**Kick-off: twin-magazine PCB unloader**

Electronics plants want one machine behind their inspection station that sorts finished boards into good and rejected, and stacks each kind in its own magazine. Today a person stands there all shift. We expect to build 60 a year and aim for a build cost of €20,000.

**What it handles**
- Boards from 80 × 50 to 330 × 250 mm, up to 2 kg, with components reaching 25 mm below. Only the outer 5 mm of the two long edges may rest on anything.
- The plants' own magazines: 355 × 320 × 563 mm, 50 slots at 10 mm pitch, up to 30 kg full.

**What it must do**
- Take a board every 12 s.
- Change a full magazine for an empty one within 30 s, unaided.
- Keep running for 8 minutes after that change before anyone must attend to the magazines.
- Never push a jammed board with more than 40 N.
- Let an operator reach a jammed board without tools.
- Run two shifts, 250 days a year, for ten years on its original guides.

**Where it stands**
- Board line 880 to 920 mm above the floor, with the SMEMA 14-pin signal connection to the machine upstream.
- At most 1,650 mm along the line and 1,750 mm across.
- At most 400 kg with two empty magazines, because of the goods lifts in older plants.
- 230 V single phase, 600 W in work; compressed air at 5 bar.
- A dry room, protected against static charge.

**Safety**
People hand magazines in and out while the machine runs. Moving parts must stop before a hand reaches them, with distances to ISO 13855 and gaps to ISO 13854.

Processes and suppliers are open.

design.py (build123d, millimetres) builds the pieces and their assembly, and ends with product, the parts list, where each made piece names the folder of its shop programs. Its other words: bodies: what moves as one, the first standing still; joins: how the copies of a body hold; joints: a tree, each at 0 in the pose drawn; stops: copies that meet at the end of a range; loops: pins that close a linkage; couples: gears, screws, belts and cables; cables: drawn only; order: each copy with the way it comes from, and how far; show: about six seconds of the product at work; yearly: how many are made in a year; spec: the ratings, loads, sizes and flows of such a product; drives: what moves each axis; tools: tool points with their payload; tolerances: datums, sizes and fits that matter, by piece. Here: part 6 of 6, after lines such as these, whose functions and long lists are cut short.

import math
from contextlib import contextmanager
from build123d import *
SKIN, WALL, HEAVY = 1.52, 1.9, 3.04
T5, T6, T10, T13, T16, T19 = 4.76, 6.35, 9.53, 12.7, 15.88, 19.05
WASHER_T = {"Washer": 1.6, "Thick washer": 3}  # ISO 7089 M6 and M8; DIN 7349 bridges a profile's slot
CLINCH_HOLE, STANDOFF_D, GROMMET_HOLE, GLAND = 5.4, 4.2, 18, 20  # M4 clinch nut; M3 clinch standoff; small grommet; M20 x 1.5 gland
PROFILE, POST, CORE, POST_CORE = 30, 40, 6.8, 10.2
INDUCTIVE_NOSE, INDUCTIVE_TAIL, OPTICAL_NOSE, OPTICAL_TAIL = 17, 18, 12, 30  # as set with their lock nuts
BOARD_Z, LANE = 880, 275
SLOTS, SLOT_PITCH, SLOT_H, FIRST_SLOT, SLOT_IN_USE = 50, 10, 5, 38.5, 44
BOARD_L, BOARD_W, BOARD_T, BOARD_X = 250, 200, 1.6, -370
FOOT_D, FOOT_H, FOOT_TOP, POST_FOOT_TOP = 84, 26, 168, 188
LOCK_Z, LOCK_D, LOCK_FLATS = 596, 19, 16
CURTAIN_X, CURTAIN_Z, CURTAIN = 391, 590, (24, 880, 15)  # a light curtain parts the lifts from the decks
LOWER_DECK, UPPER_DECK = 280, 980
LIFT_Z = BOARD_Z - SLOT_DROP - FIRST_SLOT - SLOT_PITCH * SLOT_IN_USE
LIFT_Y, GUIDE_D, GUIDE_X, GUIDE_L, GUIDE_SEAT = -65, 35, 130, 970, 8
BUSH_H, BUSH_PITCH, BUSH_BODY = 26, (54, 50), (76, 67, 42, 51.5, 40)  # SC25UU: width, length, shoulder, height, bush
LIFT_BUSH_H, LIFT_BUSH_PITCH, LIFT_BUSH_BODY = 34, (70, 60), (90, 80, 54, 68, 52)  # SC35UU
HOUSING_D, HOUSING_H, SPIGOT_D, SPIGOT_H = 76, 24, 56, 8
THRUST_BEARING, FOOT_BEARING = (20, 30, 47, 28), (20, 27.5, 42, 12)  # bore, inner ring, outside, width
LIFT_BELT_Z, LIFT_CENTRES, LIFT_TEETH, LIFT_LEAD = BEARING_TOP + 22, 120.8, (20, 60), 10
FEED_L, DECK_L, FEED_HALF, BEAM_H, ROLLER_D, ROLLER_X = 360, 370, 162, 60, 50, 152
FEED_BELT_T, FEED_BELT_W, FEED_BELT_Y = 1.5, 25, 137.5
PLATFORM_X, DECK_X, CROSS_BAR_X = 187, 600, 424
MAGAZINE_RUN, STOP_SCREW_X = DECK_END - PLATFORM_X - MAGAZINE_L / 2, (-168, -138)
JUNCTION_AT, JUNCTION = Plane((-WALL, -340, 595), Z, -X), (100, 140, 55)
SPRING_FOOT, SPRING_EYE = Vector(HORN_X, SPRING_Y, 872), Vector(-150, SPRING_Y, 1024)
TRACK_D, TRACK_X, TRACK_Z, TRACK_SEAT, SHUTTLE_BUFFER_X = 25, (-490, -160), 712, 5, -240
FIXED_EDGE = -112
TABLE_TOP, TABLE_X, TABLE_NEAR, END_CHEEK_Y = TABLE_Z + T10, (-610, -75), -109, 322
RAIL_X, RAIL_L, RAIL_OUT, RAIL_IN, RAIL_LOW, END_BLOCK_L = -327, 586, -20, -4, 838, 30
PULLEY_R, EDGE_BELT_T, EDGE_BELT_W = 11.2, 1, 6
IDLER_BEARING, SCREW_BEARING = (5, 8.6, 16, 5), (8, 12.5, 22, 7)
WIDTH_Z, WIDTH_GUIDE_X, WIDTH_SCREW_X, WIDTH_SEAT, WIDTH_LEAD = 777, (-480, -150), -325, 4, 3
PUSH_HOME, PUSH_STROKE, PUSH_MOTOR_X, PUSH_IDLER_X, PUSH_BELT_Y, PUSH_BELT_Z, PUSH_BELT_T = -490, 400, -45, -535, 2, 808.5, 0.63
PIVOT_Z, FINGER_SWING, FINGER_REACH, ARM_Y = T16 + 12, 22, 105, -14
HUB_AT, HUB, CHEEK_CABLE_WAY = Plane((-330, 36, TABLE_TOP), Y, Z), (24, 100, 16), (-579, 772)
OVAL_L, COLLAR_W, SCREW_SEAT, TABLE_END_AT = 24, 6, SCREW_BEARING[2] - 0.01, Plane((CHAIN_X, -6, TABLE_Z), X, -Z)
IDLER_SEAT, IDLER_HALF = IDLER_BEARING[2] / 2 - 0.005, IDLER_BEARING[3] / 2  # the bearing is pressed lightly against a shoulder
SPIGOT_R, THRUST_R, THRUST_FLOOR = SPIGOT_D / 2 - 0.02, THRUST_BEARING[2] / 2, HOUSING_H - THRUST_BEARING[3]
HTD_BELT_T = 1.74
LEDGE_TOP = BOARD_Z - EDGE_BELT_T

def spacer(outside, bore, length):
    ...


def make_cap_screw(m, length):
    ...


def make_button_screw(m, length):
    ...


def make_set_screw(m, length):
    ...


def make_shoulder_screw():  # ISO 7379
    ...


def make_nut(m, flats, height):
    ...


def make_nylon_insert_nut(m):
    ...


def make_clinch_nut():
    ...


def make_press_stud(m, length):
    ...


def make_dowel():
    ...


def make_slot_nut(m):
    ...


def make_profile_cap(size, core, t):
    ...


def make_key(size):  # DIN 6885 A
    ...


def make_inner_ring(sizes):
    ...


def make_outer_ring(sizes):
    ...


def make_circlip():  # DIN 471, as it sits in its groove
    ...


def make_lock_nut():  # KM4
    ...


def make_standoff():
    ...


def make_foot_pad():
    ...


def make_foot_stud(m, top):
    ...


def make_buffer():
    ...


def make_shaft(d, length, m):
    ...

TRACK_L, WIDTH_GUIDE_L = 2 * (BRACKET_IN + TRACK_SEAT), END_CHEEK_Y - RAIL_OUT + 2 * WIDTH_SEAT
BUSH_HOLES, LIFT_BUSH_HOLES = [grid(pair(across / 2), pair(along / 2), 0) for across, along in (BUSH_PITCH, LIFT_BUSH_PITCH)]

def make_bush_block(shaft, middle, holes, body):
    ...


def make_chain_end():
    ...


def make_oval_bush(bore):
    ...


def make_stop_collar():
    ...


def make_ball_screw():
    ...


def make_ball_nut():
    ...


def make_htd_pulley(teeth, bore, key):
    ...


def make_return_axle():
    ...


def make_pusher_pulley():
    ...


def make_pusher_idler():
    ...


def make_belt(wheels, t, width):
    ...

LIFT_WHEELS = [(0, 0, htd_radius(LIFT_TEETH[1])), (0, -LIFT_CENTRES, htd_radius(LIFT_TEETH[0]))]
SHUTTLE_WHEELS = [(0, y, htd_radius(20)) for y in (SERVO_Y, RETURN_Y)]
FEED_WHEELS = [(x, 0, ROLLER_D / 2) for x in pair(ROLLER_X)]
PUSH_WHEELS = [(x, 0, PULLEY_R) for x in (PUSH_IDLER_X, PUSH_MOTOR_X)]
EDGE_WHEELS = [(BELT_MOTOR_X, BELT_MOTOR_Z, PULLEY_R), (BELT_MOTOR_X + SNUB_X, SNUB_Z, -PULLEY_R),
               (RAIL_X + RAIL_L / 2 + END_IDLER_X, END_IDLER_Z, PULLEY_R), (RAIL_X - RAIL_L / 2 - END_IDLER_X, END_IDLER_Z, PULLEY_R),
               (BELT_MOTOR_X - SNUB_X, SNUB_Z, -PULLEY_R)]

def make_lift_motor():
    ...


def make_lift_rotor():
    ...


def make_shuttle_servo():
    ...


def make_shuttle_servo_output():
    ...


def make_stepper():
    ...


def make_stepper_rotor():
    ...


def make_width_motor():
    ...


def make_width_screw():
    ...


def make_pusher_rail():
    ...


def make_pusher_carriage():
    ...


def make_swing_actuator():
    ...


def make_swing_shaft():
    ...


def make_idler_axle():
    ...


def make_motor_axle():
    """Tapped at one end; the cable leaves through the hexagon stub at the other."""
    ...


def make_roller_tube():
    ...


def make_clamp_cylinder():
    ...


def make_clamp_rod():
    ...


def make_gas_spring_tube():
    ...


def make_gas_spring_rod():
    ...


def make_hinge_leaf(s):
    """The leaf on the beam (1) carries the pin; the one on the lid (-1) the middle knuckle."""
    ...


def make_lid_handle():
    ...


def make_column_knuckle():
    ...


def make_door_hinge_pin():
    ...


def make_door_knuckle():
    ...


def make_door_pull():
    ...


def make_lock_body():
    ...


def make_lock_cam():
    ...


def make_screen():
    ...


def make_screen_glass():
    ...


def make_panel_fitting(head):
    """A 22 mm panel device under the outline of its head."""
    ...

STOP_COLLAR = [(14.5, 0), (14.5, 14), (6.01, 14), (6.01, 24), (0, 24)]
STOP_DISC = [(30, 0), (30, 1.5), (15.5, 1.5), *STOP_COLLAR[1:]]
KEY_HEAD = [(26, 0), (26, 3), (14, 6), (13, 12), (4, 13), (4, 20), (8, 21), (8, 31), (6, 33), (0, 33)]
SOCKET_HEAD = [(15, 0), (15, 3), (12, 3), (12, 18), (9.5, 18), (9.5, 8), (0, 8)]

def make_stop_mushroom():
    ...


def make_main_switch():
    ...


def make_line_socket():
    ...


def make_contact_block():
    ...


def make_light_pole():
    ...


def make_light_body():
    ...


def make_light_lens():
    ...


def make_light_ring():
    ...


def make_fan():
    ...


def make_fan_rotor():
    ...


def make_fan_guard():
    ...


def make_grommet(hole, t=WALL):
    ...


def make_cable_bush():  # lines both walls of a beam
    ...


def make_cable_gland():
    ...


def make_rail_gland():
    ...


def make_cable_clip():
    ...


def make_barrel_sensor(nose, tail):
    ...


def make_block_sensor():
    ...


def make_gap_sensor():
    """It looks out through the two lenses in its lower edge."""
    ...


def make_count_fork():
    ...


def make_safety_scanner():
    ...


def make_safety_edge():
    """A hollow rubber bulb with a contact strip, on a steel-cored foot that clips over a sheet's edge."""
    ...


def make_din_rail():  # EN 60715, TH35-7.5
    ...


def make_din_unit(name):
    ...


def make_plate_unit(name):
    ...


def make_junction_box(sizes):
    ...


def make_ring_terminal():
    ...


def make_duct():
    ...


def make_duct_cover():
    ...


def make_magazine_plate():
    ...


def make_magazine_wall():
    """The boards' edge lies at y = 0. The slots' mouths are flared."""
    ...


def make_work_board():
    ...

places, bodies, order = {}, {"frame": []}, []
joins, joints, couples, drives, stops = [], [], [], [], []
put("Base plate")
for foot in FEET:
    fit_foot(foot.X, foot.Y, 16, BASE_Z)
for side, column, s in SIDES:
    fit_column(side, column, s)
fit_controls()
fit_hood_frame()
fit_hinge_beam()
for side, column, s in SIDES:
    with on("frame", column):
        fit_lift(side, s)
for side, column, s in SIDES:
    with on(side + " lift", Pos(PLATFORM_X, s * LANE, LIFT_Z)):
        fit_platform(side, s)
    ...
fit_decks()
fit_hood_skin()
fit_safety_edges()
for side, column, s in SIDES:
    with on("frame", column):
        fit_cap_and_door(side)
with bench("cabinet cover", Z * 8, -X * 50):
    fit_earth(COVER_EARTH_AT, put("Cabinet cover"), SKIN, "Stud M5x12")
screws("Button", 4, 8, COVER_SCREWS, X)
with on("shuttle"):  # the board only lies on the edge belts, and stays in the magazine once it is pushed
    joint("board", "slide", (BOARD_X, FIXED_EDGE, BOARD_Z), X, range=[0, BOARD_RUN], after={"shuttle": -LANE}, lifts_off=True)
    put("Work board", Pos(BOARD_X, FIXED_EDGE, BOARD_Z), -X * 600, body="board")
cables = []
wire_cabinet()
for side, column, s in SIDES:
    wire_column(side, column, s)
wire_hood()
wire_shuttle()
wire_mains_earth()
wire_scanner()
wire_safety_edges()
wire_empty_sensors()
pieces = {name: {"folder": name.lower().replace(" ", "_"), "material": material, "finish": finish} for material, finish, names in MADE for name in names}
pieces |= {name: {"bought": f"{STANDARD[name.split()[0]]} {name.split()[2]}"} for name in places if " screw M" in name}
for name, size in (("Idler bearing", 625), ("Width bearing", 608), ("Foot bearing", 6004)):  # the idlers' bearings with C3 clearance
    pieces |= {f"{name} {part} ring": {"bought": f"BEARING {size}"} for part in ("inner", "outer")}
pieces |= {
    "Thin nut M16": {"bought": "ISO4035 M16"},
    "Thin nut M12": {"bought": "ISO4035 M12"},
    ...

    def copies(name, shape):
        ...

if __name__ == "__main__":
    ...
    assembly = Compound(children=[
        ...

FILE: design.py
        *copies("Set screw M5x6 with thread lock", make_set_screw(5, 6)),  # Set screw M5x6 with thread lock
        *copies("Cap screw M3x16", make_cap_screw(3, 16)),  # Cap screw M3x16
        *copies("Cap screw M6x16", make_cap_screw(6, 16)),  # Cap screw M6x16
        *copies("Cap screw M8x20", make_cap_screw(8, 20)),  # Cap screw M8x20
        *copies("Cap screw M8x25", make_cap_screw(8, 25)),  # Cap screw M8x25
        *copies("Cap screw M6x20", make_cap_screw(6, 20)),  # Cap screw M6x20
        *copies("Cap screw M3x10", make_cap_screw(3, 10)),  # Cap screw M3x10
        *copies("Set screw M3x5 with thread lock", make_set_screw(3, 5)),  # Set screw M3x5 with thread lock
        *copies("Cap screw M5x35", make_cap_screw(5, 35)),  # Cap screw M5x35
        *copies("Cap screw M5x20 with thread lock", make_cap_screw(5, 20)),  # Cap screw M5x20 with thread lock
        *copies("Cap screw M3x12", make_cap_screw(3, 12)),  # Cap screw M3x12
        *copies("Cap screw M4x35", make_cap_screw(4, 35)),  # Cap screw M4x35
        *copies("Cap screw M6x55", make_cap_screw(6, 55)),  # Cap screw M6x55
        *copies("Cap screw M3x14", make_cap_screw(3, 14)),  # Cap screw M3x14
        *copies("Button screw M5x20", make_button_screw(5, 20)),  # Button screw M5x20
        *copies("Button screw M3x10", make_button_screw(3, 10)),  # Button screw M3x10
        *copies("Cap screw M5x20", make_cap_screw(5, 20)),  # Cap screw M5x20
        *copies("Cap screw M4x14", make_cap_screw(4, 14)),  # Cap screw M4x14
        *copies("Cap screw M8x16 with thread lock", make_cap_screw(8, 16)),  # Cap screw M8x16 with thread lock
        *copies("Button screw M6x10", make_button_screw(6, 10)),  # Button screw M6x10
        *copies("Cap screw M8x35", make_cap_screw(8, 35)),  # Cap screw M8x35
        *copies("Cap screw M8x30", make_cap_screw(8, 30)),  # Cap screw M8x30
        *copies("Cap screw M3x20", make_cap_screw(3, 20)),  # Cap screw M3x20
        *copies("Cap screw M6x25", make_cap_screw(6, 25)),  # Cap screw M6x25
        *copies("Cap screw M6x40", make_cap_screw(6, 40)),  # Cap screw M6x40
        *copies("Cap screw M6x12 with thread lock", make_cap_screw(6, 12)),  # Cap screw M6x12 with thread lock
        *copies("Cap screw M6x16 with thread lock", make_cap_screw(6, 16)),  # Cap screw M6x16 with thread lock
        *copies("Cap screw M8x45 with thread lock", make_cap_screw(8, 45)),  # Cap screw M8x45 with thread lock
        *copies("Button screw M5x16", make_button_screw(5, 16)),  # Button screw M5x16
        *copies("Cap screw M8x16", make_cap_screw(8, 16)),  # Cap screw M8x16
        *copies("Cap screw M6x80", make_cap_screw(6, 80)),  # Cap screw M6x80
        *copies("Button screw M4x14", make_button_screw(4, 14)),  # Button screw M4x14
        *copies("Button screw M4x6", make_button_screw(4, 6)),  # Button screw M4x6
        *copies("Cap screw M4x16 with thread lock", make_cap_screw(4, 16)),  # Cap screw M4x16 with thread lock
        *copies("Button screw M4x10", make_button_screw(4, 10)),  # Button screw M4x10
        *copies("Cap screw M10x25", make_cap_screw(10, 25)),  # Cap screw M10x25
        *copies("Button screw M5x8", make_button_screw(5, 8)),  # Button screw M5x8
        *copies("Cap screw M5x35 with thread lock", make_cap_screw(5, 35)),  # Cap screw M5x35 with thread lock
        *copies("Cap screw M8x80", make_cap_screw(8, 80)),  # Cap screw M8x80
        *copies("Cap screw M6x70", make_cap_screw(6, 70)),  # Cap screw M6x70
        *copies("Button screw M4x10 with thread lock", make_button_screw(4, 10)),  # Button screw M4x10 with thread lock
        *copies("Button screw M5x16 with thread lock", make_button_screw(5, 16)),  # Button screw M5x16 with thread lock
        *copies("Idler bearing inner ring", make_inner_ring(IDLER_BEARING)),  # Idler bearing inner ring
        *copies("Idler bearing outer ring", make_outer_ring(IDLER_BEARING)),  # Idler bearing outer ring
        *copies("Width bearing inner ring", make_inner_ring(SCREW_BEARING)),  # Width bearing inner ring
        *copies("Width bearing outer ring", make_outer_ring(SCREW_BEARING)),  # Width bearing outer ring
        *copies("Foot bearing inner ring", make_inner_ring(FOOT_BEARING)),  # Foot bearing inner ring
        *copies("Foot bearing outer ring", make_outer_ring(FOOT_BEARING)),  # Foot bearing outer ring
        *copies("Thin nut M16", make_nut(16, 24, 8)),  # Thin nut M16
        *copies("Thin nut M12", make_nut(12, 18, 6)),  # Thin nut M12
        *copies("Nut M5", make_nut(5, 8, 4.7)),  # Nut M5
        *copies("Press stud", make_press_stud(5, 30)),  # Press stud
        *copies("Window stud", make_press_stud(4, 12)),  # Window stud
        *copies("Stud M3x18", make_press_stud(3, 18)),  # Stud M3x18
        *copies("Stud M4x10", make_press_stud(4, 10)),  # Stud M4x10
        *copies("Stud M4x12", make_press_stud(4, 12)),  # Stud M4x12
        *copies("Bed stud", make_press_stud(3, 18)),  # Bed stud
        *copies("Stud M5x12", make_press_stud(5, 12)),  # Stud M5x12
        *copies("Standoff", make_standoff()),  # Standoff
        *copies("Clinch nut", make_clinch_nut()),  # Clinch nut
        *copies("Washer M4", spacer(9, 4.3, 0.8)),  # Washer M4
        *copies("Washer M5", spacer(10, 5.3, 1)),  # Washer M5
        *copies("Washer M6", spacer(12, 6.4, WASHER_T["Washer"])),  # Washer M6
        *copies("Washer M8", spacer(16, 8.4, WASHER_T["Washer"])),  # Washer M8
        *copies("Thick washer M6", spacer(17, 6.4, WASHER_T["Thick washer"])),  # Thick washer M6
        *copies("Dowel", make_dowel()),  # Dowel
        *copies("Lock nut M3", make_nylon_insert_nut(3)),  # Lock nut M3
        *copies("Lock nut M4", make_nylon_insert_nut(4)),  # Lock nut M4
        *copies("Lock nut M5", make_nylon_insert_nut(5)),  # Lock nut M5
        *copies("Toothed washer", spacer(10, 5.3, 0.6)),  # Toothed washer
        *copies("Earth stud", make_press_stud(5, 12)),  # Earth stud
        *copies("Ring terminal", make_ring_terminal()),  # Ring terminal
        *copies("Stop collar", make_stop_collar()),  # Stop collar
        *copies("Slot nut M4", make_slot_nut(4)),  # Slot nut M4
        *copies("Slot nut M6", make_slot_nut(6)),  # Slot nut M6
        *copies("Shoulder screw", make_shoulder_screw()),  # Shoulder screw
        *copies("Key 4x4", make_key(4)),  # Key 4x4
        *copies("Key 5x5", make_key(5)),  # Key 5x5
        *copies("Lock nut", make_lock_nut()),  # Lock nut
        *copies("Panel nut", make_nut(22, 27, 5)),  # Panel nut
        *copies("Beam cap", make_profile_cap(PROFILE, CORE, 3)),  # Beam cap
        *copies("Post cap", make_profile_cap(POST, POST_CORE, 5)),  # Post cap
        *copies("Foot pad", make_foot_pad()),  # Foot pad
        *copies("Foot stud", make_foot_stud(16, FOOT_TOP)),  # Foot stud
        *copies("Post foot pad", make_foot_pad()),  # Post foot pad
        *copies("Post foot stud", make_foot_stud(12, POST_FOOT_TOP)),  # Post foot stud
        *copies("Buffer", make_buffer()),  # Buffer
        *copies("Lift shaft", make_shaft(GUIDE_D, GUIDE_L, 10)),  # Lift shaft
        *copies("Shuttle shaft", make_shaft(TRACK_D, TRACK_L, 8)),  # Shuttle shaft
        *copies("Width shaft", make_shaft(12, WIDTH_GUIDE_L, 6)),  # Width shaft
        *copies("Ball bush block", make_bush_block(TRACK_D, BUSH_H, BUSH_HOLES, BUSH_BODY)),  # Ball bush block
        *copies("Lift bush block", make_bush_block(GUIDE_D, LIFT_BUSH_H, LIFT_BUSH_HOLES, LIFT_BUSH_BODY)),  # Lift bush block
        *copies("Chain end", make_chain_end()),  # Chain end
        *copies("Width bush", make_oval_bush(12.04)),  # Width bush
        *copies("Ball screw", make_ball_screw()),  # Ball screw
        *copies("Ball nut", make_ball_nut()),  # Ball nut
        *copies("Thrust bearing inner ring", make_inner_ring(THRUST_BEARING)),  # Thrust bearing inner ring
        *copies("Thrust bearing outer ring", make_outer_ring(THRUST_BEARING)),  # Thrust bearing outer ring
        *copies("Lift motor", make_lift_motor()),  # Lift motor
        *copies("Lift rotor", make_lift_rotor()),  # Lift rotor
        *copies("Screw pulley", make_htd_pulley(LIFT_TEETH[1], 15, 5)),  # Screw pulley
        *copies("Motor pulley", make_htd_pulley(LIFT_TEETH[0], 12, 4)),  # Motor pulley
        *copies("Lift belt", make_belt(LIFT_WHEELS, HTD_BELT_T, 15)),  # Lift belt
        *copies("Shuttle servo", make_shuttle_servo()),  # Shuttle servo
        *copies("Shuttle servo output", make_shuttle_servo_output()),  # Shuttle servo output
        *copies("Return axle", make_return_axle()),  # Return axle
        *copies("Return pulley", make_htd_pulley(20, 12.1, 0)),  # Return pulley
        *copies("Shuttle belt", make_belt(SHUTTLE_WHEELS, HTD_BELT_T, 15)),  # Shuttle belt
        *copies("Stepper", make_stepper()),  # Stepper
        *copies("Stepper rotor", make_stepper_rotor()),  # Stepper rotor
        *copies("Width circlip", make_circlip()),  # Width circlip
        *copies("Width motor", make_width_motor()),  # Width motor
        *copies("Width screw", make_width_screw()),  # Width screw
        *copies("Width nut", make_oval_bush(12.1)),  # Width nut
        *copies("Edge belt", make_belt(EDGE_WHEELS, EDGE_BELT_T, EDGE_BELT_W)),  # Edge belt
        *copies("Pusher rail", make_pusher_rail()),  # Pusher rail
        *copies("Pusher carriage", make_pusher_carriage()),  # Pusher carriage
        *copies("Pusher pulley", make_pusher_pulley()),  # Pusher pulley
        *copies("Pusher idler", make_pusher_idler()),  # Pusher idler
        *copies("Pusher idler inner ring", make_inner_ring(IDLER_BEARING)),  # Pusher idler inner ring
        *copies("Pusher belt", make_belt(PUSH_WHEELS, PUSH_BELT_T, 6)),  # Pusher belt
        *copies("Swing actuator", make_swing_actuator()),  # Swing actuator
        *copies("Swing shaft", make_swing_shaft()),  # Swing shaft
        *copies("Motor roller axle", make_motor_axle()),  # Motor roller axle
        *copies("Motor roller tube", make_roller_tube()),  # Motor roller tube
        *copies("Idler roller axle", make_idler_axle()),  # Idler roller axle
        *copies("Idler roller tube", make_roller_tube()),  # Idler roller tube
        *copies("Feed belt", make_belt(FEED_WHEELS, FEED_BELT_T, FEED_BELT_W)),  # Feed belt
        *copies("Clamp cylinder", make_clamp_cylinder()),  # Clamp cylinder
        *copies("Clamp rod", make_clamp_rod()),  # Clamp rod
        *copies("Gas spring tube", make_gas_spring_tube()),  # Gas spring tube
        *copies("Gas spring rod", make_gas_spring_rod()),  # Gas spring rod
        *copies("Beam leaf", make_hinge_leaf(1)),  # Beam leaf
        *copies("Lid leaf", make_hinge_leaf(-1)),  # Lid leaf
        *copies("Lid handle", make_lid_handle()),  # Lid handle
        *copies("Column knuckle", make_column_knuckle()),  # Column knuckle
        *copies("Door knuckle", make_door_knuckle()),  # Door knuckle
        *copies("Door hinge pin", make_door_hinge_pin()),  # Door hinge pin
        *copies("Door pull", make_door_pull()),  # Door pull
        *copies("Lock body", make_lock_body()),  # Lock body
        *copies("Lock ring nut", make_nut(LOCK_D, 24, 4)),  # Lock ring nut
        *copies("Lock cam", make_lock_cam()),  # Lock cam
        *copies("Screen", make_screen()),  # Screen
        *copies("Screen glass", make_screen_glass()),  # Screen glass
        *copies("Stop button disc", make_panel_fitting(STOP_DISC)),  # Stop button disc
        *copies("Stop button collar", make_panel_fitting(STOP_COLLAR)),  # Stop button collar
        *copies("Stop mushroom", make_stop_mushroom()),  # Stop mushroom
        *copies("Stop contacts", make_contact_block()),  # Stop contacts
        *copies("Power switch", make_panel_fitting(KEY_HEAD)),  # Power switch
        *copies("Switch contacts", make_contact_block()),  # Switch contacts
        *copies("Main switch", make_main_switch()),  # Main switch
        *copies("Main contacts", make_contact_block()),  # Main contacts
        *copies("Light pole", make_light_pole()),  # Light pole
        *copies("Light body", make_light_body()),  # Light body
        *copies("Green lens", make_light_lens()),  # Green lens
        *copies("Amber lens", make_light_lens()),  # Amber lens
        *copies("Red lens", make_light_lens()),  # Red lens
        *copies("Light ring", make_light_ring()),  # Light ring
        *copies("Fan", make_fan()),  # Fan
        *copies("Fan rotor", make_fan_rotor()),  # Fan rotor
        *copies("Fan guard", make_fan_guard()),  # Fan guard
        *copies("Conduit grommet", make_grommet(32)),  # Conduit grommet
        *copies("Column grommet", make_grommet(64)),  # Column grommet
        *copies("Deck grommet", make_grommet(GROMMET_HOLE)),  # Deck grommet
        *copies("Floor grommet", make_grommet(GROMMET_HOLE, HEAVY)),  # Floor grommet
        *copies("Cable bush", make_cable_bush()),  # Cable bush
        *copies("Cable gland", make_cable_gland()),  # Cable gland
        *copies("Rail gland", make_rail_gland()),  # Rail gland
        *copies("Cable clip", make_cable_clip()),  # Cable clip
        *copies("Junction box", make_junction_box(JUNCTION)),  # Junction box
        *copies("Sensor hub", make_junction_box(HUB)),  # Sensor hub
        *copies("Mains inlet", make_panel_fitting(SOCKET_HEAD)),  # Mains inlet
        *copies("Air inlet", make_panel_fitting(SOCKET_HEAD)),  # Air inlet
        *copies("Line socket", make_line_socket()),  # Line socket
        *copies("Proximity switch", make_barrel_sensor(INDUCTIVE_NOSE, INDUCTIVE_TAIL)),  # Proximity switch
        *copies("Home switch", make_barrel_sensor(INDUCTIVE_NOSE, INDUCTIVE_TAIL)),  # Home switch
        *copies("Board sensor", make_barrel_sensor(OPTICAL_NOSE, OPTICAL_TAIL)),  # Board sensor
        *copies("Magazine sensor", make_block_sensor()),  # Magazine sensor
        *copies("Photo sensor", make_block_sensor()),  # Photo sensor
        *copies("Limit switch", make_block_sensor()),  # Limit switch
        *copies("Lid switch", make_block_sensor()),  # Lid switch
        *copies("Door switch", make_block_sensor()),  # Door switch
        *copies("Overtravel switch", make_block_sensor()),  # Overtravel switch
        *copies("Gap sensor", make_gap_sensor()),  # Gap sensor
        *copies("Curtain sender", make_junction_box(CURTAIN)),  # Curtain sender
        *copies("Curtain receiver", make_junction_box(CURTAIN)),  # Curtain receiver
        *copies("Safety scanner", make_safety_scanner()),  # Safety scanner
        *copies("Safety edge", make_safety_edge()),  # Safety edge
        *copies("Count fork", make_count_fork()),  # Count fork
        *copies("DIN rail", make_din_rail()),  # DIN rail
        *copies("Duct", make_duct()),  # Duct
        *copies("Duct cover", make_duct_cover()),  # Duct cover

        *copies("Breaker", make_din_unit("Breaker")),  # Breaker
        *copies("Contactor", make_din_unit("Contactor")),  # Contactor
        *copies("Safety relay", make_din_unit("Safety relay")),  # Safety relay
        *copies("Power supply", make_din_unit("Power supply")),  # Power supply
        *copies("PLC", make_din_unit("PLC")),  # PLC
        *copies("PLC extension", make_din_unit("PLC extension")),  # PLC extension
        *copies("Motor supply", make_din_unit("Motor supply")),  # Motor supply
        *copies("Fuse module", make_din_unit("Fuse module")),  # Fuse module
        *copies("Terminal row", make_din_unit("Terminal row")),  # Terminal row
        *copies("Inverter", make_plate_unit("Inverter")),  # Inverter
        *copies("Servo drive", make_plate_unit("Servo drive")),  # Servo drive
        *copies("Stepper driver", make_plate_unit("Stepper driver")),  # Stepper driver
        *copies("Roller controller", make_plate_unit("Roller controller")),  # Roller controller
        *copies("Mains filter", make_plate_unit("Mains filter")),  # Mains filter
        *copies("Valve manifold", make_plate_unit("Valve manifold")),  # Valve manifold
        *copies("Air regulator", make_plate_unit("Air regulator")),  # Air regulator
        *copies("Magazine plate", make_magazine_plate()),  # Magazine plate
        *copies("Magazine wall", make_magazine_wall()),  # Magazine wall
        *copies("Work board", make_work_board()),  # Work board
    ])

FEED_IN = 100  # the edge belts carry the board this far
TOUCH = BOARD_X + FEED_IN - PUSH_HOME - FINGER_REACH  # pusher travel at which it meets the board
PUSHED = FEED_IN + PUSH_STROKE - TOUCH
BELT_TURN, PUSH_TURN = [math.degrees(run / (PULLEY_R + EDGE_BELT_T / 2)) for run in (FEED_IN, PUSHED)]  # the belts run along with the pusher
ROLLER_TURN = math.degrees(MAGAZINE_RUN / (ROLLER_D + FEED_BELT_T) * 2)
product = {
    "name": "Twin-magazine PCB unloader",
    "yearly": 60,
    "pieces": pieces,
    "bodies": bodies,
    "joins": joins,
    "joints": joints,
    "stops": stops,
    "loops": [{"between": ["gas spring rod", "lid"], "at": list(SPRING_EYE), "axis": [0, 1, 0]}],
    "couples": couples,
    "drives": drives,
    "tools": [{"on": "Feed bed-1", "at": [PLATFORM_X, -LANE, LIFT_Z - FEED_BELT_T], "payload_kg": 30},
              {"on": "Feed bed-2", "at": [PLATFORM_X, LANE, LIFT_Z - FEED_BELT_T], "payload_kg": 30},
              {"on": "Rail-1", "at": [RAIL_X, FIXED_EDGE, LEDGE_TOP], "payload_kg": 2}],
    "cables": cables,
    "order": order,
    "tolerances": {
        "Idler pulley": {"general": "ISO 2768-mK", "datums": [[7, 0, -IDLER_HALF]], "features": [{"at": [0, 0, 0], "d": 2 * IDLER_SEAT, "size": "JS6"}]},
        "End cheek": {"general": "ISO 2768-mK", "datums": [[WIDTH_SCREW_X, T10 / 2, TABLE_TOP]],
                      "features": [{"at": [WIDTH_SCREW_X, 3, WIDTH_Z], "d": SCREW_SEAT, "size": "JS6"}]},
        "Bearing housing": {"general": "ISO 2768-mK", "datums": [[SPIGOT_R + 5, 0, 0], [SPIGOT_R, 0, -SPIGOT_H / 2]],
                            "features": [{"at": [0, 0, HOUSING_H / 2], "d": 2 * THRUST_R, "size": "H7"}]}},
    "spec": {"grams": 350000, "volts": 230, "watts": 600},  # the mass is an estimate: 340 kg and two empty magazines
    "show": [
        {"move": {"board": FEED_IN, "fixed belt": BELT_TURN, "moving belt": -BELT_TURN, "near lift": 15 * SLOT_PITCH, "far lift": 24 * SLOT_PITCH}, "seconds": 1},
        {"move": {"shuttle": -LANE, "near lift": 36 * SLOT_PITCH, "far lift": UPPER_DECK - LIFT_Z}, "seconds": 1.4},
        {"move": {"finger": FINGER_SWING, "far clamp": 22}, "seconds": 0.4},
        {"move": {"pusher": TOUCH}, "seconds": 0.5},
        {"move": {"pusher": PUSH_STROKE, "board": PUSHED, "fixed belt": PUSH_TURN, "moving belt": -PUSH_TURN}, "seconds": 1.1},
        {"move": {"pusher": 0, "far magazine": MAGAZINE_RUN, "far platform feed": ROLLER_TURN, "far upper feed": ROLLER_TURN}, "seconds": 1.4},
        {"move": {"finger": 0, "width": -100}, "seconds": 1}]}
